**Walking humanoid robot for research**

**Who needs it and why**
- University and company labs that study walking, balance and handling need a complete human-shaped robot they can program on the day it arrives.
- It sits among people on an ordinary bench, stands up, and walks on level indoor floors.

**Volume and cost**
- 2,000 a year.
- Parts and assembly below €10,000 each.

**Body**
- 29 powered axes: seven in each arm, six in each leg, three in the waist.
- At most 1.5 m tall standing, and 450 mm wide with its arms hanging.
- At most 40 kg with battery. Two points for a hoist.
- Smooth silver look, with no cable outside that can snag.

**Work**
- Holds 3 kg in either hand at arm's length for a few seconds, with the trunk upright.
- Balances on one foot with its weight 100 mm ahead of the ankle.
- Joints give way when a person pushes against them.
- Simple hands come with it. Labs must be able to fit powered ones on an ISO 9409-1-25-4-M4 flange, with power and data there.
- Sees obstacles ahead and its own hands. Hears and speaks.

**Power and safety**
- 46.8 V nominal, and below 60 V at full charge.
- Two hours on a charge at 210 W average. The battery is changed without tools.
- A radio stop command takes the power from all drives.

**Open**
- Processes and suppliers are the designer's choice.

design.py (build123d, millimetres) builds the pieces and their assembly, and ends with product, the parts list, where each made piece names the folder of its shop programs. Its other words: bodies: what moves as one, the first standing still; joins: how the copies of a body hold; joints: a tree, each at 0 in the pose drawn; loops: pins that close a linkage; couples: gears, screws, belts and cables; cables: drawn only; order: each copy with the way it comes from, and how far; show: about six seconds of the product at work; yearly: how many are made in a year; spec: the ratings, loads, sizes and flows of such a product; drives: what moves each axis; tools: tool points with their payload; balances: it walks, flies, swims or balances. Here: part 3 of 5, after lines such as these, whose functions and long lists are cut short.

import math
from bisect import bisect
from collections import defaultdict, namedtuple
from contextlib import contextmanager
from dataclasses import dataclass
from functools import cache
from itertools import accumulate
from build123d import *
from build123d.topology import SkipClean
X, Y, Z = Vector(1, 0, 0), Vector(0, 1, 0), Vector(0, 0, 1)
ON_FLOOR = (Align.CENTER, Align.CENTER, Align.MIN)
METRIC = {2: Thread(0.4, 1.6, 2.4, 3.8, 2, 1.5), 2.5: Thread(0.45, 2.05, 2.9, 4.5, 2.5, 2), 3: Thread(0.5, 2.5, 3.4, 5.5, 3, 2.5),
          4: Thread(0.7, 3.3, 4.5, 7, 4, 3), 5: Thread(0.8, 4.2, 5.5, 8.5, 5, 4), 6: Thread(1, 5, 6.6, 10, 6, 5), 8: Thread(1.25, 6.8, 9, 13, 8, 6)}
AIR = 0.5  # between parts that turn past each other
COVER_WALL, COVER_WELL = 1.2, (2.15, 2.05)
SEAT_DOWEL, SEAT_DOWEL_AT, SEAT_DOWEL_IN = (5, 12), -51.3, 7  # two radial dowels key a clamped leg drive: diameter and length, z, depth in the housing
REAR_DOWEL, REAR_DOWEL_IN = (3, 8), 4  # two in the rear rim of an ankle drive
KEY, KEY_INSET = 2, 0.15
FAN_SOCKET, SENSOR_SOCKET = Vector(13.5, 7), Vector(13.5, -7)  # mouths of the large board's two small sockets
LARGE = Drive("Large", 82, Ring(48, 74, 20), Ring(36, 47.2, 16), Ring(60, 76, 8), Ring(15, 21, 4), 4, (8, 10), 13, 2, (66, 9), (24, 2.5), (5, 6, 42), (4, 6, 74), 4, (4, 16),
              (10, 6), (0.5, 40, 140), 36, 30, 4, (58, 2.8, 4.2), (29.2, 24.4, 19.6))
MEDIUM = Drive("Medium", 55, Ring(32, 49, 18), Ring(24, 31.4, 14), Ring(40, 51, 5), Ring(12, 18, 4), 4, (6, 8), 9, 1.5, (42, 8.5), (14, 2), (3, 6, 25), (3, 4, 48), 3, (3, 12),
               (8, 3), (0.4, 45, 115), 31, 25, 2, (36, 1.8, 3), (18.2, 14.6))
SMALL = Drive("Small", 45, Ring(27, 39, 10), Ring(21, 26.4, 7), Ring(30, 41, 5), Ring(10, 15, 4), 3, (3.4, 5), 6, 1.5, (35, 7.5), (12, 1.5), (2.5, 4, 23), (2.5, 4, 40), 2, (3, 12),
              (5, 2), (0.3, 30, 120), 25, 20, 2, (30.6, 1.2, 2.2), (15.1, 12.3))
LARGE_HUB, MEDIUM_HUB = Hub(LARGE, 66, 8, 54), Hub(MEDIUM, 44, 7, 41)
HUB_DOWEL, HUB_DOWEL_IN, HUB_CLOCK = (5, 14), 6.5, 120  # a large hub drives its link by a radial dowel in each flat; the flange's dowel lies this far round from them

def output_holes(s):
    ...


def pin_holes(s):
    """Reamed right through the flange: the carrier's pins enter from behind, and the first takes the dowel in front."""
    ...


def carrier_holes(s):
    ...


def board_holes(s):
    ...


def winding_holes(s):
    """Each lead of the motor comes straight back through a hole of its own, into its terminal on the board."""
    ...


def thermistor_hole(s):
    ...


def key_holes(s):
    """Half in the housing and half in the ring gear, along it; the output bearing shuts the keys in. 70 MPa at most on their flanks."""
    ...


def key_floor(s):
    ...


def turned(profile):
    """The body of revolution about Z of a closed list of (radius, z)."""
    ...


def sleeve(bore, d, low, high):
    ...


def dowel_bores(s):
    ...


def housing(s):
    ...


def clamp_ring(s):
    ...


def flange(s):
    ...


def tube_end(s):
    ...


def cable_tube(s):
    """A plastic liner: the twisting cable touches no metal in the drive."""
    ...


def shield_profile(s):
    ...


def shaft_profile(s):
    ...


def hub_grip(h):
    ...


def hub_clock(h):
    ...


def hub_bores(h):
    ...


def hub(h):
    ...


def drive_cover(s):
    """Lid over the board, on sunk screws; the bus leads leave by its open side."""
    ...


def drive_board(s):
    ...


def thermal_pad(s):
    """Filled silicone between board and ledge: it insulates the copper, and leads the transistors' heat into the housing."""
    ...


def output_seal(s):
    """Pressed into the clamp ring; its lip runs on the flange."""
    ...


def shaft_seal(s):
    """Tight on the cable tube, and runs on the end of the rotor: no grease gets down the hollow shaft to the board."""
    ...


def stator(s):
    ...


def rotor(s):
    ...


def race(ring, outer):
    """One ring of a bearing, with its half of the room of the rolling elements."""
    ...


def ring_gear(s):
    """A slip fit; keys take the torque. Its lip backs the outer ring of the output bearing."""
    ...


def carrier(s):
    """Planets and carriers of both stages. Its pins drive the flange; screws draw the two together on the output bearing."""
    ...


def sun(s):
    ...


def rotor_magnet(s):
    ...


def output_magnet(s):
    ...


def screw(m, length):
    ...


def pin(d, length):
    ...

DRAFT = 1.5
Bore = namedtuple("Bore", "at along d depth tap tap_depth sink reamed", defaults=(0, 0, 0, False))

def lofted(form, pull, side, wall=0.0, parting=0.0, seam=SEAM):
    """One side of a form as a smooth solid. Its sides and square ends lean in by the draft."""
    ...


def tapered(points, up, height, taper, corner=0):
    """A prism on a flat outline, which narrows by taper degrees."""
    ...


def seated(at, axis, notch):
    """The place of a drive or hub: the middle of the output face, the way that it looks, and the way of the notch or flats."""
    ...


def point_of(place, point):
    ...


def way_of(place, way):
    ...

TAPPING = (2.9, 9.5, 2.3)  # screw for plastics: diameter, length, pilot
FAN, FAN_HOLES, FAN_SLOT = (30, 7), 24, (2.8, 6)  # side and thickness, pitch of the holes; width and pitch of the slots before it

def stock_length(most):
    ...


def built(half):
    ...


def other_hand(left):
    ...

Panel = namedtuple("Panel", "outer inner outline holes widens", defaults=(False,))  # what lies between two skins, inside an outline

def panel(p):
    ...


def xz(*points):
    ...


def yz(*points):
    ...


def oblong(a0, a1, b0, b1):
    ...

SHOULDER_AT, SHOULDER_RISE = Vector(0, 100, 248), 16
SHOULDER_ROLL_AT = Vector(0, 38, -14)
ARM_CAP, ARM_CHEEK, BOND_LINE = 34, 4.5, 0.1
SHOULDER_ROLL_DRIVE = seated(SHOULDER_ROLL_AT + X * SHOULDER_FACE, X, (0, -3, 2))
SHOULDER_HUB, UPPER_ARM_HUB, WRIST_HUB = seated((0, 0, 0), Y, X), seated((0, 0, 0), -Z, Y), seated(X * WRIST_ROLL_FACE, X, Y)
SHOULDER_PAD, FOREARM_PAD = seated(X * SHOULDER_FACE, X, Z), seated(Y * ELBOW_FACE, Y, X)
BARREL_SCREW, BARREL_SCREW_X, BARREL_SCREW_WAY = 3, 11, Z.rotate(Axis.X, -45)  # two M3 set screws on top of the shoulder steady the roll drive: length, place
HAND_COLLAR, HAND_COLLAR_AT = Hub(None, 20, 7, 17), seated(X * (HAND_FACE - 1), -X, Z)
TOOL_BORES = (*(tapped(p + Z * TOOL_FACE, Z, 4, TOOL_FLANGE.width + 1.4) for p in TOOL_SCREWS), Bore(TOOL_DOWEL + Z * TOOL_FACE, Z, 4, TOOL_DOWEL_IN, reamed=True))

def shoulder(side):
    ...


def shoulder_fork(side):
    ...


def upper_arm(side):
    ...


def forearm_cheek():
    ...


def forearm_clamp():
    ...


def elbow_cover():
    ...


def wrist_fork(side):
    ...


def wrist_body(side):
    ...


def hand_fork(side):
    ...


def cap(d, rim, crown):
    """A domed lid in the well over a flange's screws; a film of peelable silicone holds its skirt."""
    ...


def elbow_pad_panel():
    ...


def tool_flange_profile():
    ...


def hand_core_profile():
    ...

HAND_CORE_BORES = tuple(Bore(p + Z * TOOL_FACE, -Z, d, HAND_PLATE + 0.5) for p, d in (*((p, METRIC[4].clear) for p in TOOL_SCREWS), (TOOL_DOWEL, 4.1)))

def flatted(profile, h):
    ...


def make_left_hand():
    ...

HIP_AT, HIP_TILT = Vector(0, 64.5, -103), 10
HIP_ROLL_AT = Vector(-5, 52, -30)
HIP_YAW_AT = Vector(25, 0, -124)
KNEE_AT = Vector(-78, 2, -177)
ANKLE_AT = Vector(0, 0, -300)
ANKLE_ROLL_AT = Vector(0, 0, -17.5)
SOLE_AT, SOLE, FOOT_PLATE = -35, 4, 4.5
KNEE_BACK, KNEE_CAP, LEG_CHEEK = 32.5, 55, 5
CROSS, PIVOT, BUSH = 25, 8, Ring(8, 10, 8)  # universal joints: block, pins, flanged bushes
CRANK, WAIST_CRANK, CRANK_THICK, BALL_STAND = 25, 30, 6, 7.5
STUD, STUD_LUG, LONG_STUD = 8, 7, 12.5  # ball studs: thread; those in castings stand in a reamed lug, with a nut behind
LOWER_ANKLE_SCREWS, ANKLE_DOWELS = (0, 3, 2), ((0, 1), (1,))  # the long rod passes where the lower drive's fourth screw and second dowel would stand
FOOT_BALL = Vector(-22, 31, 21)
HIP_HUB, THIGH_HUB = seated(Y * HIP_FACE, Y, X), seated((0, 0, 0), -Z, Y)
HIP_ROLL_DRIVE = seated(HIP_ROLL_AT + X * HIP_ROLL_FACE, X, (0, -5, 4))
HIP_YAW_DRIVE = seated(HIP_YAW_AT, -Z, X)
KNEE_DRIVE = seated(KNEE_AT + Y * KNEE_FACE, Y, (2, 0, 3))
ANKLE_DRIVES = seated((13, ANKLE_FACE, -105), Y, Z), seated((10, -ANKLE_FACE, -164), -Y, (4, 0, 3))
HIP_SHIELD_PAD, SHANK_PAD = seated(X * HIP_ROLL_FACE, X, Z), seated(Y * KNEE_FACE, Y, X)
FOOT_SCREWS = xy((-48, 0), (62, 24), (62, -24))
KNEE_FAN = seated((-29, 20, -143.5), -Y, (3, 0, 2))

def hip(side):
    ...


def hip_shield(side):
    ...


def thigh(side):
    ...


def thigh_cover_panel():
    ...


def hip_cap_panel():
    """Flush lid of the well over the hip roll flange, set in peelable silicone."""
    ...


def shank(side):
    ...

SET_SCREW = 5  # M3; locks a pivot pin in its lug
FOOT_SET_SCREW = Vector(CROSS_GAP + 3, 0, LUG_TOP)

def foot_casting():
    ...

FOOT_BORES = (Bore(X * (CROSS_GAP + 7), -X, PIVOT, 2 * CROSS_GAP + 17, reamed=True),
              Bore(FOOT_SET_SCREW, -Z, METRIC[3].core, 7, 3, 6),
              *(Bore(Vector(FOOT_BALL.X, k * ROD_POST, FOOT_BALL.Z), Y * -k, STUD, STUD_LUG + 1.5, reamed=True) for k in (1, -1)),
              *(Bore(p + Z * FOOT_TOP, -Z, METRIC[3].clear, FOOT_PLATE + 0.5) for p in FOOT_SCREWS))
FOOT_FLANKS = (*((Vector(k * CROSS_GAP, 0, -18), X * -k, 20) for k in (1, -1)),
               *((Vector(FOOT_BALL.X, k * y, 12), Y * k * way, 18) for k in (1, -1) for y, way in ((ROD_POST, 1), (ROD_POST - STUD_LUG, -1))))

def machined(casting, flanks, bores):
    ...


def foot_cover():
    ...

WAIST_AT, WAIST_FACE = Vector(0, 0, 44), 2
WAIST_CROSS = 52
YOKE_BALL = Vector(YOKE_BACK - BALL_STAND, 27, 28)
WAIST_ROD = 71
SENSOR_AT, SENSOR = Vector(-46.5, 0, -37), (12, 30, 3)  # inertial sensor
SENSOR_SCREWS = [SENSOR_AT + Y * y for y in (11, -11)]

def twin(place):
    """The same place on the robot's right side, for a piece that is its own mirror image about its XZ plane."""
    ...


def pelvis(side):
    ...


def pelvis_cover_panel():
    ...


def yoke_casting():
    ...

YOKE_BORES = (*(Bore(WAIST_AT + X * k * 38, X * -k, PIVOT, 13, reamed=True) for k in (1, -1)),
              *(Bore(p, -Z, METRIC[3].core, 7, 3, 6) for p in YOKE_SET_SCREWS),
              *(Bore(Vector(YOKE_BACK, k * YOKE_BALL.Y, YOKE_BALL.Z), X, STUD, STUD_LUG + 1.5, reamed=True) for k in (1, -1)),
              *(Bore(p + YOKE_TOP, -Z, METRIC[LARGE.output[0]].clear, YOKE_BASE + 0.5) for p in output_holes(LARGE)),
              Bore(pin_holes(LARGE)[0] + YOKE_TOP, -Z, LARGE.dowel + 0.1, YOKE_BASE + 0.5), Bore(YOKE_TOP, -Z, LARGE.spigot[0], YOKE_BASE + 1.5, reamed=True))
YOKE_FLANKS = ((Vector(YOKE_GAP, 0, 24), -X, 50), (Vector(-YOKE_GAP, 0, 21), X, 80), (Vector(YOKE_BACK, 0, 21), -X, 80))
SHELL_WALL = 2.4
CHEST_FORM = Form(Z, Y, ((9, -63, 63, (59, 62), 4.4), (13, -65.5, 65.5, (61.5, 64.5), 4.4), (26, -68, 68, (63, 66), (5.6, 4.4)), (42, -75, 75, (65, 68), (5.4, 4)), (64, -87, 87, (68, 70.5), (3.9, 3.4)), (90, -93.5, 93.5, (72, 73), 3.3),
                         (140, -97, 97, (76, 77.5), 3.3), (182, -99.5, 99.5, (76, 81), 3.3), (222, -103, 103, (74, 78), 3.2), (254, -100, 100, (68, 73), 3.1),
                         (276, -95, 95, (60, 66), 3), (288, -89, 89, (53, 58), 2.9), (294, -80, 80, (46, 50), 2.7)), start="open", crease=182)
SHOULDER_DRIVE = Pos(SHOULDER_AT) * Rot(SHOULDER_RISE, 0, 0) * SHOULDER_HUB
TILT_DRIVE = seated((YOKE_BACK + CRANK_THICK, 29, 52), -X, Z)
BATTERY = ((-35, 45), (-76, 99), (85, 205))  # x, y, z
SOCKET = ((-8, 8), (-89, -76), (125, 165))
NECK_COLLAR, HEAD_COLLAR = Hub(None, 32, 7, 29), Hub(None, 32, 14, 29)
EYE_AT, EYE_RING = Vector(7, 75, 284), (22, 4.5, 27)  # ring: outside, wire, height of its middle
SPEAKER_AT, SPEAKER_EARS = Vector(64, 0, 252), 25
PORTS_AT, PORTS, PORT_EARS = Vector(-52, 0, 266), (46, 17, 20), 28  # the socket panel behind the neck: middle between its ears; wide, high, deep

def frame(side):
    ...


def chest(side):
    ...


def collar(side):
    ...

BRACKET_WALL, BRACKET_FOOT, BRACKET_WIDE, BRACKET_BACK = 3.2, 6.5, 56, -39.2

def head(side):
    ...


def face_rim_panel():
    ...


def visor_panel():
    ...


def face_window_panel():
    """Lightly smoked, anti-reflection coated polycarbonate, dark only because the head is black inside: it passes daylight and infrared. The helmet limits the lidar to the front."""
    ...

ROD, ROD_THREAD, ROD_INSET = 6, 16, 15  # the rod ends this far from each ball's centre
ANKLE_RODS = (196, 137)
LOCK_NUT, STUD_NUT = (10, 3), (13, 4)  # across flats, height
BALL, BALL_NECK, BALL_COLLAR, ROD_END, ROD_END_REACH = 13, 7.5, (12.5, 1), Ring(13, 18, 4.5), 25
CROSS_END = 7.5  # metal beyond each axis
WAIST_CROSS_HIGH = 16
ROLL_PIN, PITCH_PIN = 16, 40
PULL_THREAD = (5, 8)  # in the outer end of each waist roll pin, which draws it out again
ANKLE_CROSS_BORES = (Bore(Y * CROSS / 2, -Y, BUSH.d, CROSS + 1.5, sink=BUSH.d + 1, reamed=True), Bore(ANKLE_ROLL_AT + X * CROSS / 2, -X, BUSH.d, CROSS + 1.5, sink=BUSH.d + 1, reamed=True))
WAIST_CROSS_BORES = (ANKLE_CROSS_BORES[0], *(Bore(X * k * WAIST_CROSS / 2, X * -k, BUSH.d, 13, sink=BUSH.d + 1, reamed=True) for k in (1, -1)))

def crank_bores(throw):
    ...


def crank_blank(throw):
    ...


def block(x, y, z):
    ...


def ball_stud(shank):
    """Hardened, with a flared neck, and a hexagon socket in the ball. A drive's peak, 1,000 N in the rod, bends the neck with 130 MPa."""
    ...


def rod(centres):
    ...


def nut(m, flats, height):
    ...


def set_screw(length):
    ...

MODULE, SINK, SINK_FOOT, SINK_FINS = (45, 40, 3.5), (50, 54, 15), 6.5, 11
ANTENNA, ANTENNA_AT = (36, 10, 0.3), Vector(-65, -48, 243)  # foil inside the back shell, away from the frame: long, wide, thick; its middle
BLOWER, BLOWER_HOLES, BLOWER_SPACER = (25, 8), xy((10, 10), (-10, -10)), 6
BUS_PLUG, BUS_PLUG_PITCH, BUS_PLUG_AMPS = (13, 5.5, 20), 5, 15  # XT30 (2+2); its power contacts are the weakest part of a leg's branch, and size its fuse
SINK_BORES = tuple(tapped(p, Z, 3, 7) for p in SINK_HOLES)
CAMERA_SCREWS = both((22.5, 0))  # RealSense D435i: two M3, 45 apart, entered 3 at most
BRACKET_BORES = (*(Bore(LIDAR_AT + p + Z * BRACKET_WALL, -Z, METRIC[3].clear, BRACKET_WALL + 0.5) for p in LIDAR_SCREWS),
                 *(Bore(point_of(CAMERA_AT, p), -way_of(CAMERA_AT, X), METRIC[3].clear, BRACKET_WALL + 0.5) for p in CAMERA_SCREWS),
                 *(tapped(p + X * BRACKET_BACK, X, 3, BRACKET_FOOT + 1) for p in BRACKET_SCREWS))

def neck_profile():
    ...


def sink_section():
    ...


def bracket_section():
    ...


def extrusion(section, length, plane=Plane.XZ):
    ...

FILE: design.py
def make_port_panel():
    wide, high, deep = PORTS
    with BuildPart() as part:
        with BuildSketch(Plane.YZ):
            SlotCenterToCenter(2 * PORT_EARS, 8)
            with Locations((PORT_EARS, 0), (-PORT_EARS, 0)):
                Circle(1.6, mode=Mode.SUBTRACT)
        extrude(amount=2)
        with BuildSketch(Plane.YZ.offset(-8)):
            RectangleRounded(wide, high, 1)
        extrude(amount=deep)
        with BuildSketch(Plane.YZ.offset(-8)):  # mouths: RJ45, USB-C, XT30
            Rectangle(11.9, 10.5)
            with Locations((14.5, 0)):
                SlotOverall(8.4, 2.6)
            with Locations((-14.5, 0)):
                RectangleRounded(10.3, 5.3, 1)
        extrude(amount=7, mode=Mode.SUBTRACT)
    return part.part


def make_bus_plug():
    with BuildPart() as part:
        with BuildSketch():
            RectangleRounded(*BUS_PLUG[:2], 2)
        extrude(amount=BUS_PLUG[2] / 2, both=True)
    return part.part


def make_depth_camera():
    with BuildPart() as part:
        with BuildSketch(Plane.YZ):
            SlotOverall(90, 25)
        extrude(amount=25)
        fillet(part.faces().sort_by(Axis.X)[-1].edges(), 3)
        with BuildSketch(Plane.YZ):
            with Locations(*[(p.Y, 0) for p in CAMERA_SCREWS]):
                Circle(1.5)
        extrude(amount=4.5, mode=Mode.SUBTRACT)
        with BuildSketch(Plane.YZ.offset(25)):
            with Locations((-32.5, 0), (-11, 0), (17.5, 0), (32.5, 0)):
                Circle(4)
        extrude(amount=-0.5, mode=Mode.SUBTRACT)
    return part.part


def make_speaker():
    with BuildPart() as part:
        with BuildSketch(Plane.YZ.offset(-4)):
            SlotCenterToCenter(2 * SPEAKER_EARS, 8)
            with Locations((SPEAKER_EARS, 0), (-SPEAKER_EARS, 0)):
                Circle(1.6, mode=Mode.SUBTRACT)
        extrude(amount=2)
        with BuildSketch(Plane.YZ.offset(-10)):
            RectangleRounded(40, 24, 5)
        extrude(amount=12)
    return part.part


def make_battery():
    (x0, x1), (y0, y1), (z0, z1) = BATTERY
    with BuildPart() as part:
        with BuildSketch(Plane.XY.offset(z0)) as plan:
            Polygon((x0 + 9, y0), (x1 - 9, y0), (x1, y0 + 9), (x1, y1 - 5), (x1 - 24, y1), (x0 + 20, y1), (x0, y1 - 3), (x0, y0 + 9), align=None)
            fillet(plan.vertices(), 3)
        extrude(amount=z1 - z0)
        with BuildSketch(Plane.XZ.offset(-y1)):  # finger wells of the two latches
            with Locations((12, z0 + 25), (12, z1 - 25)):
                RectangleRounded(32, 26, 3)
        extrude(amount=9, mode=Mode.SUBTRACT)
        with BuildSketch(Plane.XZ.offset(-y1)):  # power button and charge lights
            with Locations((12, (z0 + z1) / 2)):
                Circle(5.5)
            with Locations((-4, (z0 + z1) / 2)), GridLocations(0, 6, 1, 4):
                Rectangle(6, 2.5)
        extrude(amount=0.8, mode=Mode.SUBTRACT)
        with BuildSketch(Plane.YZ):  # latch barbs, which catch behind the frame's flank
            for z, k, y in ((z0, -1, LATCHES[0]), (z1, 1, LATCHES[1])):
                Polygon(*[(y - 7, z - k), (y, z - k), (y, z + 2.1 * k), (y - 1, z + 2.1 * k)][::k], align=None)
        extrude(amount=8, both=True)
    return part.part


LATCHES = (82.6, 88.2)


def make_battery_socket():
    with BuildPart() as part:
        add(block(*SOCKET))
        for y in ((-90.3, -88.8), (-84, -82)):
            add(block((SOCKET[0][0] - 2, SOCKET[0][1] + 2), y, (SOCKET[2][0] - 2, SOCKET[2][1] + 2)))
    return part.part


def make_lifting_eye():
    d, wire, high = EYE_RING
    with BuildPart() as part:
        add(turned([(0, -8), (3, -8), (3, 0), (4.5, 0), (4.5, 11), (2.1, high - d / 2 + 1.5), (0, high - d / 2 + 1.5)]))
        with Locations((0, 0, high)):
            Torus((d - wire) / 2, wire / 2, rotation=(90, 0, 0))
    return part.part


def countersunk_screw(m, length):
    with BuildPart() as part:
        add(turned([(0, 0), (1.12 * m, 0), (m / 2, -0.62 * m), (m / 2, -length), (0, -length)]))
        with BuildSketch():
            RegularPolygon(0.32 * m, 6, major_radius=False)
        extrude(amount=-0.45 * m, mode=Mode.SUBTRACT)
    return part.part


def tapping_screw(length):
    d = TAPPING[0]
    with BuildPart() as part:
        add(turned([(0, 2.4), (1.8, 2.4), (2.75, 1.4), (2.75, 0), (d / 2, 0), (d / 2, 2.3 - length), (0.3, -length), (0, -length)]))
        with BuildSketch(Plane.XY.offset(2.4)):
            Rectangle(3, 0.7)
            Rectangle(0.7, 3)
        extrude(amount=-1.3, mode=Mode.SUBTRACT)
    return part.part


def make_inertial_sensor():
    with BuildPart() as part:
        Box(*SENSOR, align=ON_FLOOR)
        with Locations(*[(0, p.Y) for p in SENSOR_SCREWS]):
            Hole(1.6)
    return part.part


# ---------------------------------------------------------------- the pieces
def make_pelvis_front():
    return built(pelvis(1))


def make_pelvis_rear():
    return built(pelvis(-1))


def make_pelvis_cover():
    return panel(pelvis_cover_panel())


def make_waist_yoke():
    return machined(yoke_casting(), YOKE_FLANKS, YOKE_BORES)


def make_waist_cross():
    return machined(block(*((-v / 2, v / 2) for v in (WAIST_CROSS, CROSS, WAIST_CROSS_HIGH))), (), WAIST_CROSS_BORES)


def make_frame_front():
    return built(frame(1))


def make_frame_rear():
    return built(frame(-1))


def make_chest_shell():
    return built(chest(1))


def make_back_shell():
    return built(chest(-1))


def make_collar_front():
    return built(collar(1))


def make_collar_back():
    return built(collar(-1))


def make_head_front():
    return built(head(1))


def make_head_back():
    return built(head(-1))


def make_face_rim():
    return panel(face_rim_panel())


def make_visor():
    return panel(visor_panel())


def make_face_window():
    return panel(face_window_panel())


def make_neck_post():
    return flatted(neck_profile(), NECK_COLLAR)


def make_sensor_bracket():
    return machined(extrusion(bracket_section(), BRACKET_WIDE), (), BRACKET_BORES)


def make_heat_sink():
    return machined(extrusion(sink_section(), SINK[0], Plane.YZ), (), SINK_BORES)


def make_left_shoulder_front():
    return built(shoulder(1))


def make_right_shoulder_front():
    return other_hand(make_left_shoulder_front())


def make_left_shoulder_rear():
    return built(shoulder(-1))


def make_right_shoulder_rear():
    return other_hand(make_left_shoulder_rear())


def make_left_shoulder_fork_front():
    return built(shoulder_fork(1))


def make_right_shoulder_fork_front():
    return other_hand(make_left_shoulder_fork_front())


def make_left_shoulder_fork_rear():
    return built(shoulder_fork(-1))


def make_right_shoulder_fork_rear():
    return other_hand(make_left_shoulder_fork_rear())


def make_left_upper_arm_outer():
    return built(upper_arm(1))


def make_right_upper_arm_outer():
    return other_hand(make_left_upper_arm_outer())


def make_left_upper_arm_inner():
    return built(upper_arm(-1))


def make_right_upper_arm_inner():
    return other_hand(make_left_upper_arm_inner())


def make_left_wrist_outer():
    return built(wrist_body(1))


def make_right_wrist_outer():
    return other_hand(make_left_wrist_outer())


def make_left_wrist_inner():
    return built(wrist_body(-1))


def make_right_wrist_inner():
    return other_hand(make_left_wrist_inner())


def make_left_thigh_outer():
    return built(thigh(1))


def make_right_thigh_outer():
    return other_hand(make_left_thigh_outer())


def make_left_thigh_inner():
    return built(thigh(-1))


def make_right_thigh_inner():
    return other_hand(make_left_thigh_inner())


def make_left_shank_outer():
    return built(shank(1))


def make_right_shank_outer():
    return other_hand(make_left_shank_outer())


def make_left_shank_inner():
    return built(shank(-1))


def make_right_shank_inner():
    return other_hand(make_left_shank_inner())


def make_left_forearm():
    return built(forearm_cheek())


def make_right_forearm():
    return other_hand(make_left_forearm())


def make_left_forearm_clamp():
    return built(forearm_clamp())


def make_right_forearm_clamp():
    return other_hand(make_left_forearm_clamp())


def make_left_hip_front():
    return built(hip(1))


def make_right_hip_front():
    return other_hand(make_left_hip_front())


def make_left_hip_rear():
    return built(hip(-1))


def make_right_hip_rear():
    return other_hand(make_left_hip_rear())


def make_left_hip_shield():
    return built(hip_shield(1))


def make_right_hip_shield():
    return other_hand(make_left_hip_shield())


def make_left_hip_clamp():
    return built(hip_shield(-1))


def make_right_hip_clamp():
    return other_hand(make_left_hip_clamp())


def make_wrist_fork_outer():
    return built(wrist_fork(1))


def make_wrist_fork_inner():
    return built(wrist_fork(-1))


def make_hand_fork_top():
    return built(hand_fork(1))


def make_hand_fork_bottom():
    return built(hand_fork(-1))


def make_left_elbow_cover():
    return built(elbow_cover())


def make_right_elbow_cover():
    return other_hand(make_left_elbow_cover())


def make_left_thigh_cover():
    return panel(thigh_cover_panel())


def make_right_thigh_cover():
    return other_hand(make_left_thigh_cover())


def make_hip_cap():
    return panel(hip_cap_panel())


def make_elbow_pad():
    return panel(elbow_pad_panel())


def make_shoulder_cap():
    return cap(ARM_CAP, 11, 14)


def make_elbow_cap():
    return cap(ARM_CAP, 6.8, 8.5)


def make_knee_cap():
    return cap(KNEE_CAP, 7, 9.5)


def make_right_hand():
    return other_hand(make_left_hand())


def make_tool_flange():
    blank, h = turned(tool_flange_profile()), HAND_COLLAR
    return machined(blank, [(Vector(k * h.flats / 2, 0, 1), X * k, h.d) for k in (1, -1)], TOOL_BORES)


def make_hand_core():
    return machined(turned(hand_core_profile()), (), HAND_CORE_BORES)


def make_crank():
    return machined(crank_blank(CRANK), (), crank_bores(CRANK))


def make_waist_crank():
    return machined(crank_blank(WAIST_CRANK), (), crank_bores(WAIST_CRANK))


def make_ball_stud():
    return ball_stud(CRANK_THICK)


def make_long_ball_stud():
    return ball_stud(LONG_STUD)


def make_lock_nut():
    return nut(ROD, *LOCK_NUT)


def make_stud_nut():
    return nut(STUD, *STUD_NUT)


def make_long_ankle_rod():
    return rod(ANKLE_RODS[0])


def make_short_ankle_rod():
    return rod(ANKLE_RODS[1])


def make_waist_rod():
    return rod(WAIST_ROD)


def make_ankle_cross():
    return machined(block((-CROSS / 2, CROSS / 2), (-CROSS / 2, CROSS / 2), (ANKLE_ROLL_AT.Z - CROSS_END, CROSS_END)), (), ANKLE_CROSS_BORES)


def make_foot_plate():
    return machined(foot_casting(), FOOT_FLANKS, FOOT_BORES)


def make_foot_cover():
    return built(foot_cover())


def make_large_hub():
    return hub(LARGE_HUB)


def make_medium_hub():
    return hub(MEDIUM_HUB)

def make_large_housing():
    return housing(LARGE)


def make_large_clamp_ring():
    return clamp_ring(LARGE)


def make_large_flange():
    return flange(LARGE)


def make_large_shield():
    return turned(shield_profile(LARGE))


def make_large_cable_tube():
    return cable_tube(LARGE)


def make_large_rotor_shaft():
    return turned(shaft_profile(LARGE))


def make_large_drive_cover():
    return drive_cover(LARGE)


def make_large_board():
    return drive_board(LARGE)


def make_large_thermal_pad():
    return thermal_pad(LARGE)


def make_large_output_seal():
    return output_seal(LARGE)


def make_large_shaft_seal():
    return shaft_seal(LARGE)


def make_large_stator():
    return stator(LARGE)


def make_large_rotor():
    return rotor(LARGE)


def make_large_rotor_encoder_ring():
    return rotor_magnet(LARGE)


def make_large_output_encoder_ring():
    return output_magnet(LARGE)


def make_large_ball_bearing_outer():
    return race(LARGE.ball, outer=True)


def make_large_ball_bearing_inner():
    return race(LARGE.ball, outer=False)


def make_large_crossed_roller_outer():
    return race(LARGE.roller, outer=True)


def make_large_crossed_roller_inner():
    return race(LARGE.roller, outer=False)


def make_medium_housing():
    return housing(MEDIUM)


def make_medium_clamp_ring():
    return clamp_ring(MEDIUM)


def make_medium_flange():
    return flange(MEDIUM)


def make_medium_shield():
    return turned(shield_profile(MEDIUM))


def make_medium_cable_tube():
    return cable_tube(MEDIUM)


def make_medium_rotor_shaft():
    return turned(shaft_profile(MEDIUM))


def make_medium_drive_cover():
    return drive_cover(MEDIUM)


def make_medium_board():
    return drive_board(MEDIUM)


def make_medium_thermal_pad():
    return thermal_pad(MEDIUM)


def make_medium_output_seal():
    return output_seal(MEDIUM)


def make_medium_shaft_seal():
    return shaft_seal(MEDIUM)


def make_medium_stator():
    return stator(MEDIUM)


def make_medium_rotor():
    return rotor(MEDIUM)


def make_medium_rotor_encoder_ring():
    return rotor_magnet(MEDIUM)


def make_medium_output_encoder_ring():
    return output_magnet(MEDIUM)


def make_medium_ball_bearing_outer():
    return race(MEDIUM.ball, outer=True)


def make_medium_ball_bearing_inner():
    return race(MEDIUM.ball, outer=False)


def make_medium_crossed_roller_outer():
    return race(MEDIUM.roller, outer=True)


def make_medium_crossed_roller_inner():
    return race(MEDIUM.roller, outer=False)


def make_small_housing():
    return housing(SMALL)


def make_small_clamp_ring():
    return clamp_ring(SMALL)


def make_small_flange():
    return flange(SMALL)


def make_small_shield():
    return turned(shield_profile(SMALL))


def make_small_cable_tube():
    return cable_tube(SMALL)


def make_small_rotor_shaft():
    return turned(shaft_profile(SMALL))


def make_small_drive_cover():
    return drive_cover(SMALL)


def make_small_board():
    return drive_board(SMALL)


def make_small_thermal_pad():
    return thermal_pad(SMALL)


def make_small_output_seal():
    return output_seal(SMALL)


def make_small_shaft_seal():
    return shaft_seal(SMALL)


def make_small_stator():
    return stator(SMALL)


def make_small_rotor():
    return rotor(SMALL)


def make_small_rotor_encoder_ring():
    return rotor_magnet(SMALL)


def make_small_output_encoder_ring():
    return output_magnet(SMALL)


def make_small_ball_bearing_outer():
    return race(SMALL.ball, outer=True)


def make_small_ball_bearing_inner():
    return race(SMALL.ball, outer=False)


def make_small_crossed_roller_outer():
    return race(SMALL.roller, outer=True)


def make_small_crossed_roller_inner():
    return race(SMALL.roller, outer=False)


def make_slow_ring_gear():
    return ring_gear(LARGE)


def make_slow_planet_carrier():
    return carrier(LARGE)


def make_slow_sun_gear():
    return sun(LARGE)


def make_fast_ring_gear():
    return ring_gear(LARGE)


def make_fast_planet_carrier():
    return carrier(LARGE)


def make_fast_sun_gear():
    return sun(LARGE)


def make_medium_ring_gear():
    return ring_gear(MEDIUM)


def make_medium_planet_carrier():
    return carrier(MEDIUM)


def make_medium_sun_gear():
    return sun(MEDIUM)


def make_small_ring_gear():
    return ring_gear(SMALL)


def make_small_planet_carrier():
    return carrier(SMALL)


def make_small_sun_gear():
    return sun(SMALL)


def make_computer_module():
    return block(*((-v / 2, v / 2) for v in MODULE[:2]), (0, MODULE[2]))


def make_antenna():
    long, wide, thick = ANTENNA
    outline = tapered([ANTENNA_AT + X * wide + p for p in yz(*oblong(-long / 2, long / 2, -wide / 2, wide / 2))], -X, 2 * wide, DRAFT)
    return panel(Panel(lofted(CHEST_FORM, X, -1, SHELL_WALL), lofted(CHEST_FORM, X, -1, SHELL_WALL + thick), outline, ()))


def make_blower_spacer():
    return sleeve(2.2, 4, 0, BLOWER_SPACER)


def make_microphone_array():
    return block((-6, 6), (-25, 25), (0, 3))


def make_dowel_2x4():
    return pin(2, 4)


def make_dowel_2x5():
    return pin(2, 5)


def make_dowel_2x8():
    return pin(2, 8)


def make_dowel_2x10():
    return pin(2, 10)


def make_dowel_3x6():
    return pin(3, 6)


def make_dowel_3x8():
    return pin(3, 8)


def make_dowel_4x8():
    return pin(4, 8)


def make_dowel_5x12():
    return pin(5, 12)


def make_dowel_5x14():
    return pin(5, 14)


def make_dowel_8x16():
    m, depth = PULL_THREAD
    return machined(pin(PIVOT, ROLL_PIN), (), [Bore(Z * ROLL_PIN, -Z, METRIC[m].core, depth + 2, m, depth)])


def make_dowel_8x40():
    return pin(8, 40)


def make_countersunk_screw_m2_5x6():
    return countersunk_screw(2.5, 6)


def make_countersunk_screw_m3x12():
    return countersunk_screw(3, 12)


def make_countersunk_screw_m3x8():
    return countersunk_screw(3, 8)


def make_countersunk_screw_m4x10():
    return countersunk_screw(4, 10)


def make_countersunk_screw_m4x16():
    return countersunk_screw(4, 16)


def make_screw_m2_5x16():
    return screw(2.5, 16)


def make_screw_m2_5x8():
    return screw(2.5, 8)


def make_screw_m2x12():
    return screw(2, 12)


def make_screw_m2x6():
    return screw(2, 6)


def make_screw_m3x10():
    return screw(3, 10)


def make_screw_m3x12():
    return screw(3, 12)


def make_screw_m3x16():
    return screw(3, 16)


def make_screw_m3x6():
    return screw(3, 6)


def make_screw_m3x8():
    return screw(3, 8)


def make_screw_m4x12():
    return screw(4, 12)


def make_screw_m4x16():
    return screw(4, 16)


def make_screw_m4x20():
    return screw(4, 20)


def make_screw_m4x30():
    return screw(4, 30)


def make_screw_m5x12():
    return screw(5, 12)


def make_screw_m5x16():
    return screw(5, 16)


def make_set_screw():
    return set_screw(SET_SCREW)


def make_short_set_screw():
    return set_screw(BARREL_SCREW)


def make_tapping_screw():
    return tapping_screw(TAPPING[1])


def make_long_tapping_screw():
    return tapping_screw(13)


# ---------------------------------------------------------------- where each copy lies, what holds it, and when it goes in
PLACES, BODIES = defaultdict(list), defaultdict(list)
JOINS, JOINTS, LOOPS, COUPLES, DRIVES, TOOLS, CABLES, ORDER = ([] for _ in range(8))
Gearing = namedtuple("Gearing", "drive name ratio rated peak speed")  # N m and degrees a second at the output
SLOW = Gearing(LARGE, "Slow", 22.5, 45, 120, 1150)
FAST = Gearing(LARGE, "Fast", 14.3, 29, 88, 1830)
ARM = Gearing(MEDIUM, "Medium", 16, 10, 25, 2120)
WRIST = Gearing(SMALL, "Small", 25, 2.5, 5, 1260)
Link = namedtuple("Link", "name frame hand")  # hand turns a place on the left side into this side's
Unit = namedtuple("Unit", "name gearing place out fixed moving housing motor")
BENCH = [ORDER]  # the list of steps that is being written


def spot(place, point=(0, 0, 0)):
    return [round(v, 4) for v in (place * Pos(Vector(point))).position]


def heading(place, way):
    return [round(v, 7) for v in (place * Pos(Vector(way))).position - place.position]


def put(piece, body, place):
    PLACES[piece].append(place)
    BODIES[body].append(f"{piece}-{len(PLACES[piece])}")
    return BODIES[body][-1]


def step(names, place, way, travel=60):
    """The way is a direction, or a list of straight moves from the place outward."""
    how = {"path": [heading(place, move) for move in way]} if isinstance(way, list) else {"from": heading(place, way), "travel": travel}
    BENCH[-1].append({"put": [names] if isinstance(names, str) else list(names), **(how if BENCH[-1] else {})})
    return names


@contextmanager
def aside(group):
    """What is put inside this block is built aside, and goes in later as one."""
    BENCH.append([])
    yield "@" + group
    ORDER.append({"group": group, "steps": BENCH.pop()})


def fit(piece, body, place, way=Z, travel=40):
    return step(put(piece, body, place), place, way, travel)


def join(how, first, *others):
    JOINS.extend([first, other, how] for other in others)


def screws(piece, body, place, points, up=Z):
    turn = Location(Plane((0, 0, 0), z_dir=up))
    step([put(piece, body, place * Pos(p) * turn) for p in points], place, up, 18)


def fit_dowel(holder, body, place, hole, size, sunk):
    seat = Location(Plane(hole.at + hole.along * sunk, z_dir=-hole.along))
    join("press", fit("Dowel {}x{}".format(*size), body, place * seat, travel=sunk + 3), holder)


def hinge(name, on, moves, place, axis=Z, **more):
    JOINTS.append({"name": name, "type": "hinge", "on": on, "moves": moves, "at": spot(place), "axis": heading(place, axis), **more})


def build_drive(name, gearing, place, out, fixed, moving, sense=1, dowels=()):
    """Builds the drive of one joint aside: its housing lies at place, its flange at out."""
    s, spinning = gearing.drive, f"{name} rotor"

    def part(kind, body, z=0, size=s.name):
        return put(f"{size} {kind}", body, (out if body == moving else place) * Pos(0, 0, z))

    case, coils, shield, ring, lip, cover = (part(kind, fixed) for kind in ("housing", "stator", "shield", "clamp ring", "output seal", "drive cover"))
    pad, board = part("thermal pad", fixed, s.board_seat), put(f"{s.name} board", fixed, place * Pos(0, 0, s.board_seat) * Rot(180, 0, 0))
    shaft, magnets, rotor_code = (part(kind, spinning) for kind in ("rotor shaft", "rotor", "rotor encoder ring"))
    disc, tube, washer, output_code = (part(kind, moving) for kind in ("flange", "cable tube", "shaft seal", "output encoder ring"))
    rear, front = ([part("ball bearing outer", fixed, z), part("ball bearing inner", spinning, z)] for z in (s.rear_ball, s.front_ball))
    rollers = [part("crossed roller outer", fixed, s.roller_end), part("crossed roller inner", moving, s.roller_end)]
    gears = [part(kind, body, size=gearing.name) for kind, body in (("ring gear", fixed), ("planet carrier", moving), ("sun gear", spinning))]
    keys = [put(f"Dowel {KEY}x{s.keys[0]}", fixed, place * Pos(p + Z * key_floor(s))) for p in key_holes(s)]
    dowel = put(f"Dowel {s.dowel}x{2 * s.dowel}", moving, out * Pos(pin_holes(s)[0] - Z * 1.25 * s.dowel))
    lid_screws = [put("Screw M2x6", fixed, place * Pos(p + Z * (s.board_top - COVER_WALL)) * Rot(180, 0, 0)) for p in board_holes(s)]
    JOINS.extend([a, b, "press"] for a, b in ((rear[1], shaft), (front[1], shaft), (gears[1], disc), (gears[2], shaft), (dowel, disc), (lip, ring), (washer, tube)))
    JOINS.extend([a, b, "glue"] for a, b in ((coils, case), (magnets, shaft), (rotor_code, shaft), (tube, disc), (output_code, tube),
                                             (rear[0], case), (front[0], shield), (rollers[0], case), (rollers[1], disc)))
    with aside(f"{name} drive") as group:
        for names in (case, coils, rear, shaft, magnets, front, shield, gears[2], washer, gears[:2], keys, rollers, ring, lip, disc, tube, dowel):
            step(names, place, Z, s.length + 5)
        screws("Countersunk screw M{}x{}".format(*s.carrier_screw), moving, out, carrier_holes(s))
        for names in (rotor_code, pad, board, output_code, cover, lid_screws):
            step(names, place, -Z, 20)
        for k in dowels:
            fit_dowel(case, fixed, place, dowel_bores(s)[k], *((SEAT_DOWEL, SEAT_DOWEL_IN) if s is LARGE else (REAR_DOWEL, REAR_DOWEL_IN)))
    for p, d in (*((p, s.leads[1]) for p in winding_holes(s)), (thermistor_hole(s), 1.4)):  # the three windings' wires, and the thermistor's twisted pair
        cable(d, [[fixed, spot(place, p + Z * z)] for z in (s.floor + AIR, s.board_seat)])
    axis = next(j["axis"] for j in JOINTS if j["name"] == name)
    JOINTS.append({"name": spinning, "type": "hinge", "on": fixed, "moves": spinning, "at": spot(place, Z * s.middle), "axis": axis})
    COUPLES.append({"follows": spinning, "drive": name, "ratio": sense * gearing.ratio, "between": [gears[2], gears[1]], "unit": True})
    return Unit(group, gearing, place, out, fixed, moving, case, [coils, magnets])


# Joint angles in degrees from the standing zero (forearms forward)
PELVIS_LEAN, PELVIS_HEIGHT = -32, 576
POSE = {"waist yaw": 1, "waist roll": 0, "waist pitch": 22,
        "hip pitch": (-34, -34), "hip roll": (0, 0), "hip yaw": (0, 0), "knee": (68, 68), "ankle pitch": (-2, -2), "ankle roll": (0, 0),
        "shoulder pitch": (6, 5), "shoulder roll": (0, 3), "shoulder yaw": (-17, 4), "elbow": (33, 33),
        "wrist roll": (33, -36), "wrist pitch": (-30, -52), "wrist yaw": (-24, 70)}
# The controller's limits, each axis alone, from the standing zero or from the pose. The trunk ends the shoulder's inward roll sooner. The two axes
# of the waist or of an ankle share their cranks: toward the corners of their range the controller keeps each crank 15 degrees short of dead centre,
# and lifts a waist crank no higher than full roll does, since the frame stands just above.
RANGES = {"waist yaw": (-155, 155), "waist roll": (-45, 45), "waist pitch": (-30, 30),
          "hip pitch": (-154, 154), "hip roll": (-30, 170), "hip yaw": (-158, 158), "knee": (0, 165), "ankle pitch": (-50, 30), "ankle roll": (-15, 15),
          "shoulder pitch": (-177, 153), "shoulder roll": (-91, 129), "shoulder yaw": (-150, 150), "elbow": (-60, 120),
          "wrist roll": (-113, 113), "wrist pitch": (-92.5, 92.5), "wrist yaw": (-92.5, 92.5)}
SAME = Location()
CORE, PAIR = 2.5, 1.4  # over their FEP: a single core of 2.5 mm2, and the twisted pair of an RS-485 line
LEG_BUS, ARM_BUS = CORE, 1.8  # thickness of the flat FEP cables, 6.4 and 4.8 wide: two cores of 2.5 or 1 mm2, and a twisted pair between them
# In the pelvis, for the left and the right leg: the middle of its plug, a bend of the cores before it, and one of the cable after it
LEG_FEEDS = (xz((22, -76), (3.5, -70), (40, -86)), xz((12, -90), (-6, -82), (28, -94)))
# The loom's way on the left of the waist cross, on the yoke and on the trunk; its bow behind the cranks is the slack for pitch and roll
LOOM_WAY = (((-5, 6, 17), (-17, 13, 26), (-23.5, 17, 38)), ((-24, 17, 3), (-34, 13, 19), (-51, 13, 28), (-56, 24, 42), (-59, 24, 60), (-60, 9, 78)))
LOOM_ROWS, LOOM_PLUG = (4.3, 10), 15  # the socket's two rows of contacts above the main board; the cores run straight this far from them
POLES, FAN_LEAD = ((1, "red plastic"), (-1, "black plastic")), 0.8
INLET_PITCH = 7.2  # contacts of the main board's XT60 socket


def joint(side, kind, parent, child, offset, axis):
    """Hangs a link on its parent, at the angle of the pose."""
    right = side == "right"
    hand, name = twin if right else Location, f"{side} {kind}".strip()
    angle, (low, high) = POSE[kind][right] if side else POSE[kind], RANGES[kind]
    if right and axis != Y:
        low, high = -high, -low
    base = parent.frame * hand(offset)
    link = Link(f"{side} {child}".strip(), base * Rot(*(axis * angle)), hand)
    hinge(name, parent.name, link.name, base, axis, range=[low - angle, high - angle])
    return link


def on(link, place):
    return link.frame * link.hand(place)


def direct_drive(gearing, parent, place, child, out, turning=None):
    """A drive on its joint's axis; turning names the outer link where that one holds the housing."""
    name = next(j["name"] for j in JOINTS if j["moves"] == (turning or child).name)
    flange_at = on(child, out) * Rot(0, 0, HUB_CLOCK * (out is HIP_HUB or out is THIGH_HUB))
    unit = build_drive(name, gearing, parent.frame * child.hand(place), flange_at, parent.name, child.name, -1 if turning else 1, (0, 1) * (gearing is FAST))
    DRIVES.append({"joint": name, "by": unit.motor, "rated": gearing.rated, "peak": gearing.peak, "speed": gearing.speed, "brake": False})
    return unit


def sided(link, piece):
    side = link.name.split()[0]
    return f"{side.title()} {piece}" if side in ("left", "right") else piece


def lay(link, piece, half, travel=60, shared=False):
    """A shared piece serves the right side too, turned over."""
    name = put(piece.capitalize(), link.name, link.frame * Rot(180 * (link.hand is twin), 0, 0)) if shared else put(sided(link, piece), link.name, link.frame)
    return step(name, on(link, Location(Plane((0, 0, 0), z_dir=half.up))), Z, travel)


def fasten(link, half, which="clamp", travel=22):
    places = [(f.piece, on(link, Location(Plane(f.at, z_dir=f.up)))) for f in half.fixings[which]]
    step([put(piece, link.name, place) for piece, place in places], places[0][1], Z, travel)


def locate(link, half, holder):
    """The dowels between two halves."""
    for f in half.fixings["dowels"]:
        join("press", fit(f.piece, link.name, on(link, Location(Plane(f.at, z_dir=f.up))), travel=12), holder)


def fit_fan(link, half, place):
    fit("Fan", link.name, on(link, place), travel=60)
    fasten(link, half, "fan")
    return link, place


def fit_plug(link, half, at, way, flat=None):
    """The plug between the leads of two drives lies in the open link. Gives the cable's way through it."""
    way = Vector(way).normalized()
    step(put("Bus plug", link.name, on(link, seated(at, way, flat or half.pull - way * half.pull.dot(way)))), on(link, Location(Plane((0, 0, 0), z_dir=half.up))), Z, 50)
    return along(link, *(Vector(at) + way * k * BUS_PLUG[2] / 2 for k in (-1, 1)))


def fit_hub(h, unit):
    s, place = h.drive, unit.out * Rot(0, 0, -hub_clock(h))
    name = fit(f"{s.name} hub", unit.moving, place, travel=15)
    for hole in hub_bores(h):
        fit_dowel(name, unit.moving, place, hole, HUB_DOWEL, HUB_DOWEL_IN)
    screws(f"Screw M{s.output[0]}x{stock_length(hub_grip(h) + 2.4 * s.output[0])}", unit.moving, place, [p + Z * hub_grip(h) for p in output_holes(s)])
    return name


def barrel_link(link, names, halves, hub_name, unit, plug):
    """A link that grips a hub, and carries the next drive on the floor of its barrel."""
    floor = lay(link, names[0], halves(-1))
    step(unit.name, unit.place, Z, 70)
    fasten(link, halves(-1), "mount")
    way = fit_plug(link, halves(1), *plug)
    join("clamp", hub_name, floor, lay(link, names[1], halves(1)))
    fasten(link, halves(-1), travel=60)
    return way


def fork_link(link, names, cheek, other, unit, plug):
    """A link that is bolted to a flange by its cheek, and grips the next drive between its halves."""
    first = lay(link, names[0], cheek)
    fasten(link, cheek, "flange")
    step(unit.name, on(link, Location(Plane((0, 0, 0), z_dir=other.up))), Z, 50)
    way = fit_plug(link, other, *plug)
    join("clamp", unit.housing, first, lay(link, names[1], other))
    fasten(link, other)
    return first, way


def crank_place(drive, throw, ball, length, rest):
    """The flange of a drive, turned so that its rod reaches the ball; of the two ways, the nearer to rest."""
    p = point_of(drive.inverse(), ball) - Z * (CRANK_THICK + BALL_STAND)
    reach = math.hypot(p.X, p.Y)
    swing = math.acos((throw ** 2 + p.length ** 2 - length ** 2) / (2 * throw * reach))
    return max((drive * Rot(0, 0, math.degrees(math.atan2(p.Y, p.X) + k * swing)) for k in (1, -1)), key=lambda place: way_of(place, X).dot(rest))


def crank_drive(name, holder, drive, throw, stud, length, rest, dowels=()):
    out = crank_place(drive, throw, stud.position, length, rest)
    hinge(f"{name} crank", holder.name, f"{name} crank", drive)
    return build_drive(f"{name} crank", ARM, drive, out, holder.name, f"{name} crank", dowels=dowels)


def fasten_crank(unit):
    screws("Countersunk screw M3x12", unit.moving, unit.out, [p + Z * CRANK_THICK for p in output_holes(MEDIUM)])


def fit_rod(name, piece, crank, throw, unit, worked, stud):
    """Rod, both ball links and the crank, each screwed to the one before; the long stud is drawn tight in its lug."""
    top, body = unit.out * Pos(throw, 0, CRANK_THICK + BALL_STAND), f"{name} rod"
    along = (stud.position - top.position).normalized()

    def ball_link(kind, place, owner, way):
        axis = way_of(place, Z)
        step([put("Rod end", body, seated(place.position, axis - way * axis.dot(way), way)), put(kind, owner, place)], SAME, -way, 15)

    line, centres = seated(top.position, along, along.cross(way_of(top, Z))), (stud.position - top.position).length
    with aside(f"{body} and crank") as group:
        fit(piece, body, line * Pos(0, 0, ROD_INSET))
        for z, way in ((ROD_END_REACH, -Z), (centres - ROD_END_REACH - LOCK_NUT[1], Z)):
            fit("Lock nut", body, line * Pos(0, 0, z), way, 15)
        ball_link("Long ball stud", stud, worked.name, -along)
        ball_link("Ball stud", top, unit.moving, along)
        fit(crank, unit.moving, unit.out, -Z, 15)
    step(group, stud, Z, LONG_STUD + 3)
    step(put("Stud nut", worked.name, stud * Pos(0, 0, -BALL_STAND - STUD_LUG - STUD_NUT[1])), stud, [Z * (STUD_LUG - LONG_STUD - 0.5), X * 30])
    JOINTS.append({"name": body, "type": "ball", "on": unit.moving, "moves": body, "at": spot(top), "axis": heading(SAME, along)})
    LOOPS.append({"between": [body, worked.name], "type": "ball", "at": spot(stud), "axis": heading(stud, Z)})


def waist_gains():
    """A rod's moments about the pitch and the roll axis, over its moment about the crank's, with the trunk upright."""
    ball = YOKE_BALL - WAIST_AT
    top = point_of(crank_place(TILT_DRIVE, WAIST_CRANK, ball, WAIST_ROD, Y), (WAIST_CRANK, 0, CRANK_THICK + BALL_STAND))
    at_cross, at_crank = ball.cross(top - ball), (top - TILT_DRIVE.position).cross(top - ball)
    return abs(at_cross.Y / at_crank.X), abs(at_cross.X / at_crank.X)


def parallel_drives(units, joints, gains):
    """Two cranks share two axes: together they pitch, against each other they roll."""
    # Both motors work each axis. Each axis is given the pair's lesser torque and speed, at the standing zero and moving alone
    gain, speed = min(gains), int(ARM.speed / max(gains))
    for unit, name, other in zip(units, joints, joints[::-1]):
        DRIVES.append({"joint": name, "with": other, "by": unit.motor, "rated": int(2 * gain * ARM.rated), "peak": int(2 * gain * ARM.peak), "speed": speed, "brake": False})


def bushed_cross(link, piece, mouths):
    with aside(link.name) as group:
        cross = fit(piece, link.name, link.frame)
        for at, way in mouths:
            join("press", fit("Bush", link.name, link.frame * Location(Plane(at, z_dir=way)), travel=12), cross)
    return group


def fit_pin(link, middle, way, length):
    return fit(f"Dowel {PIVOT}x{length}", link.name, link.frame * Location(Plane(middle - way * length / 2, z_dir=way)), travel=length + 3)


def along(link, *points):
    return [[link.name, spot(on(link, Pos(Vector(p))))] for p in points]


def terminal(unit, row):
    s = unit.gearing.drive
    return [[unit.fixed, spot(unit.place, (s.terminals[row], 0, s.board_top))]]


def behind(unit, x, y, out):
    return [[unit.fixed, spot(unit.place, (x, y, -unit.gearing.drive.length - out))]]


def to_socket(unit, at):
    return [*behind(unit, at.X + 4, at.Y / 2, 0), [unit.fixed, spot(unit.place, at + Z * (LARGE.board_top - 1.5))]]


def by_notch(unit):
    s = unit.gearing.drive
    return [*behind(unit, s.d / 2 + 2, 0, -2), *behind(unit, s.terminals[0] + 3, 0, -2), *terminal(unit, 0)]


def from_behind(unit, row=0):
    return [*behind(unit, unit.gearing.drive.terminals[row] - 1, 0, 0.5), *terminal(unit, row)]


def through(unit, row=1):
    s = unit.gearing.drive
    return [*terminal(unit, row), *behind(unit, s.terminals[row] - 2, 0, 0), *behind(unit, 6, 0, 2.5),
            *([body, spot(unit.place, Z * z), heading(unit.place, Z)] for body, z in ((unit.fixed, tube_end(s)), (unit.moving, s.spigot[1])))]


def out_behind(unit):
    s = unit.gearing.drive
    return [*terminal(unit, 1), *behind(unit, s.terminals[1] - 3, 0, -1.5), *behind(unit, 3, 0, 0), [unit.moving, spot(unit.place, Z * (-s.length - 4))]]


def cable(d, *runs, finish="black rubber"):
    # No plug passes a hollow shaft: the lead is threaded first, and then soldered to its board or plug. Drawn without sleeves and ties
    CABLES.append({"d": d, "finish": finish, "through": [point for run in runs for point in run]})


def fan_leads(fan, *runs):
    """Red and black lead of a fan, side by side to their socket."""
    link, place = fan
    start = along(link, point_of(place, (0, -FAN[0] / 2, FAN[1] - 2)), point_of(place, (0, -FAN[0] / 2 - 3, FAN[1] + 1)))
    for pole, finish in POLES:
        beside = Pos(way_of(on(link, place), X) * pole * FAN_LEAD / 2)
        cable(FAN_LEAD, [[body, spot(beside, at)] for run in (start, *runs) for body, at in run], finish=finish)


def lay_out_foot(shank_link, side):
    """The foot goes into the shank's outer half with its cross, the long rod and the upper drive; the lower drive and the short rod follow."""
    cross = joint(side, "ankle pitch", shank_link, "ankle cross", Pos(ANKLE_AT), Y)
    foot = joint(side, "ankle roll", cross, "foot", Pos(ANKLE_ROLL_AT), X)
    studs = [on(foot, seated((FOOT_BALL.X, k * FOOT_BALL.Y, FOOT_BALL.Z), Y * k, -X)) for k in (1, -1)]
    names = [f"{side} {level} ankle" for level in ("upper", "lower")]
    upper, lower = (crank_drive(name, shank_link, on(shank_link, place), CRANK, stud, length, way_of(shank_link.frame, -X), [k if side == "left" else 1 - k for k in dowels])
                    for name, place, stud, length, dowels in zip(names, ANKLE_DRIVES, studs, ANKLE_RODS, ANKLE_DOWELS))
    block_group = bushed_cross(cross, "Ankle cross", [(at + way * k * CROSS / 2, way * k) for at, way in ((Vector(), Y), (ANKLE_ROLL_AT, X)) for k in (1, -1)])
    with aside(f"{side} ankle") as group:
        plate = fit("Foot plate", foot.name, foot.frame)
        step(block_group, foot.frame, Z)
        join("press", fit_pin(foot, Vector(), X, PITCH_PIN), plate)
        screws("Set screw", foot.name, foot.frame, [FOOT_SET_SCREW])
        axle = fit_pin(shank_link, ANKLE_AT, Y, PITCH_PIN)
        fit("Foot cover", foot.name, foot.frame, travel=70)
        screws("Long tapping screw", foot.name, foot.frame, [p + Z * (SOLE_AT + SOLE) for p in FOOT_SCREWS], -Z)
        join("glue", fit("Sole", foot.name, foot.frame * Pos(0, 0, SOLE_AT), -Z), plate)
        fit_rod(names[0], "Long ankle rod", "Crank", CRANK, upper, foot, studs[0])
        step(upper.name, upper.place, -Z, 12)
        fasten_crank(upper)
    step(group, upper.place, -Z, 80)
    step(lower.name, lower.place, Z, 60)
    fasten(shank_link, shank(1), "lower")
    fit_rod(names[1], "Short ankle rod", "Crank", CRANK, lower, foot, studs[1])
    fasten_crank(lower)
    parallel_drives((upper, lower), [f"{side} ankle pitch", f"{side} ankle roll"], (-FOOT_BALL.X / CRANK, FOOT_BALL.Y / CRANK))
    return axle, upper, lower


def lay_out_leg(side, pelvis_link, hip_link, pitch):
    shield = joint(side, "hip roll", hip_link, "hip roll link", Pos(HIP_ROLL_AT), X)
    upper = joint(side, "hip yaw", shield, "thigh", Pos(HIP_YAW_AT), Z)
    lower = joint(side, "knee", upper, "shank", Pos(KNEE_AT) * Rot(0, HIP_TILT, 0), Y)
    roll = direct_drive(SLOW, hip_link, HIP_ROLL_DRIVE, shield, HIP_SHIELD_PAD)
    yaw = direct_drive(FAST, shield, HIP_YAW_DRIVE, upper, THIGH_HUB)
    knee = direct_drive(SLOW, upper, KNEE_DRIVE, lower, SHANK_PAD)
    plug = barrel_link(hip_link, ("hip rear", "hip front"), hip, fit_hub(LARGE_HUB, pitch), roll, ((-14, 24, 12), (0, 1, 0)))
    cable(LEG_BUS, through(pitch), plug, by_notch(roll))
    front, plug = fork_link(shield, ("hip shield", "hip clamp"), hip_shield(1), hip_shield(-1), yaw, ((45, 14, -56), Y))
    cable(LEG_BUS, through(roll), along(shield, (54, 0, -12), (54, 0, -32)), plug, from_behind(yaw))
    join("glue", fit("Hip cap", shield.name, shield.frame, X, 12), front)
    hub_name = fit_hub(LARGE_HUB, yaw)
    with aside(f"{side} thigh with fan") as group:
        outer = lay(upper, "thigh outer", thigh(1))
        locate(upper, thigh(1), outer)
        fan = fit_fan(upper, thigh(1), KNEE_FAN)
    inner = lay(upper, "thigh inner", thigh(-1))
    plug = fit_plug(upper, thigh(1), (-30, -14, -95), (-1, 0, -3))
    step(group, knee.place, Z)
    join("clamp", hub_name, inner, outer)
    fasten(upper, thigh(-1), travel=60)
    step(knee.name, knee.place, Z, 70)  # through the bore, which centres it
    fasten(upper, thigh(-1), "mount")
    join("glue", lay(upper, "thigh cover", thigh(-1), 20), inner)  # the screws that show in it hold the thigh's halves, not the cover
    cable(LEG_BUS, through(yaw), along(upper, (-10, -4, -35)), plug, behind(knee, LARGE.d / 2 + 2.5, 0, -5.5), behind(knee, LARGE.d / 2 - 1, 0, -4), by_notch(knee)[1:])
    fan_leads(fan, behind(knee, LARGE.d / 2 + 2, 4, -6), behind(knee, LARGE.recess[0] / 2, 4, -2), to_socket(knee, FAN_SOCKET))
    with aside(f"{side} shank with dowels") as group:
        outer = lay(lower, "shank outer", shank(1))
        locate(lower, shank(1), outer)
    step(group, knee.place, Z)
    fasten(lower, shank(1), "flange")
    join("glue", fit("Knee cap", lower.name, on(lower, SHANK_PAD) * Pos(0, 0, LEG_CHEEK)), outer)
    axle, first, second = lay_out_foot(lower, side)
    plug = fit_plug(lower, shank(-1), (14, -26, -62), X)
    cable(LEG_BUS, out_behind(knee), along(lower, (0, -39, -20), (-3, -37, -54)), plug, by_notch(first))
    plug = fit_plug(lower, shank(-1), (28.5, 0, -135.5), Y, X)
    cable(LEG_BUS, from_behind(first, 1)[::-1], along(lower, (14, -32, -105), (19, -32.5, -126), (26, -30, -134.5), (28.5, -20, -135.5)), plug, along(lower, (30.5, 21, -138.5)), by_notch(second))
    join("press", axle, outer, lay(lower, "shank inner", shank(-1)))
    fasten(lower, shank(-1), "upper", 60)
    fasten(lower, shank(-1), travel=60)


def lay_out_shoulder(side, trunk):
    """The pitch drive with its link and the roll drive, which go into the frame as one."""
    link = joint(side, "shoulder pitch", trunk, "shoulder pitch link", Pos(SHOULDER_AT) * Rot(SHOULDER_RISE, 0, 0), Y)
    fork = joint(side, "shoulder roll", link, "shoulder roll link", Pos(SHOULDER_ROLL_AT) * Rot(-SHOULDER_RISE, 0, 0), X)
    pitch = direct_drive(ARM, trunk, SHOULDER_DRIVE, link, SHOULDER_HUB)
    roll = direct_drive(ARM, link, SHOULDER_ROLL_DRIVE, fork, SHOULDER_PAD)
    with aside(f"{side} shoulder") as group:
        step(pitch.name, SAME, Z)
        plug = barrel_link(link, ("shoulder rear", "shoulder front"), shoulder, fit_hub(MEDIUM_HUB, pitch), roll, ((-9, 18, 15.5), (0, 1, 1)))
        for half in (shoulder(1), shoulder(-1)):
            fasten(link, half, "set")
    cable(ARM_BUS, along(trunk._replace(hand=link.hand), (-56, 27, 204), (-56, 18, 224), (-40, 12, 236), (-10, 28, 238)), from_behind(pitch))
    cable(ARM_BUS, through(pitch), plug, by_notch(roll))
    return pitch._replace(name=group), fork, roll
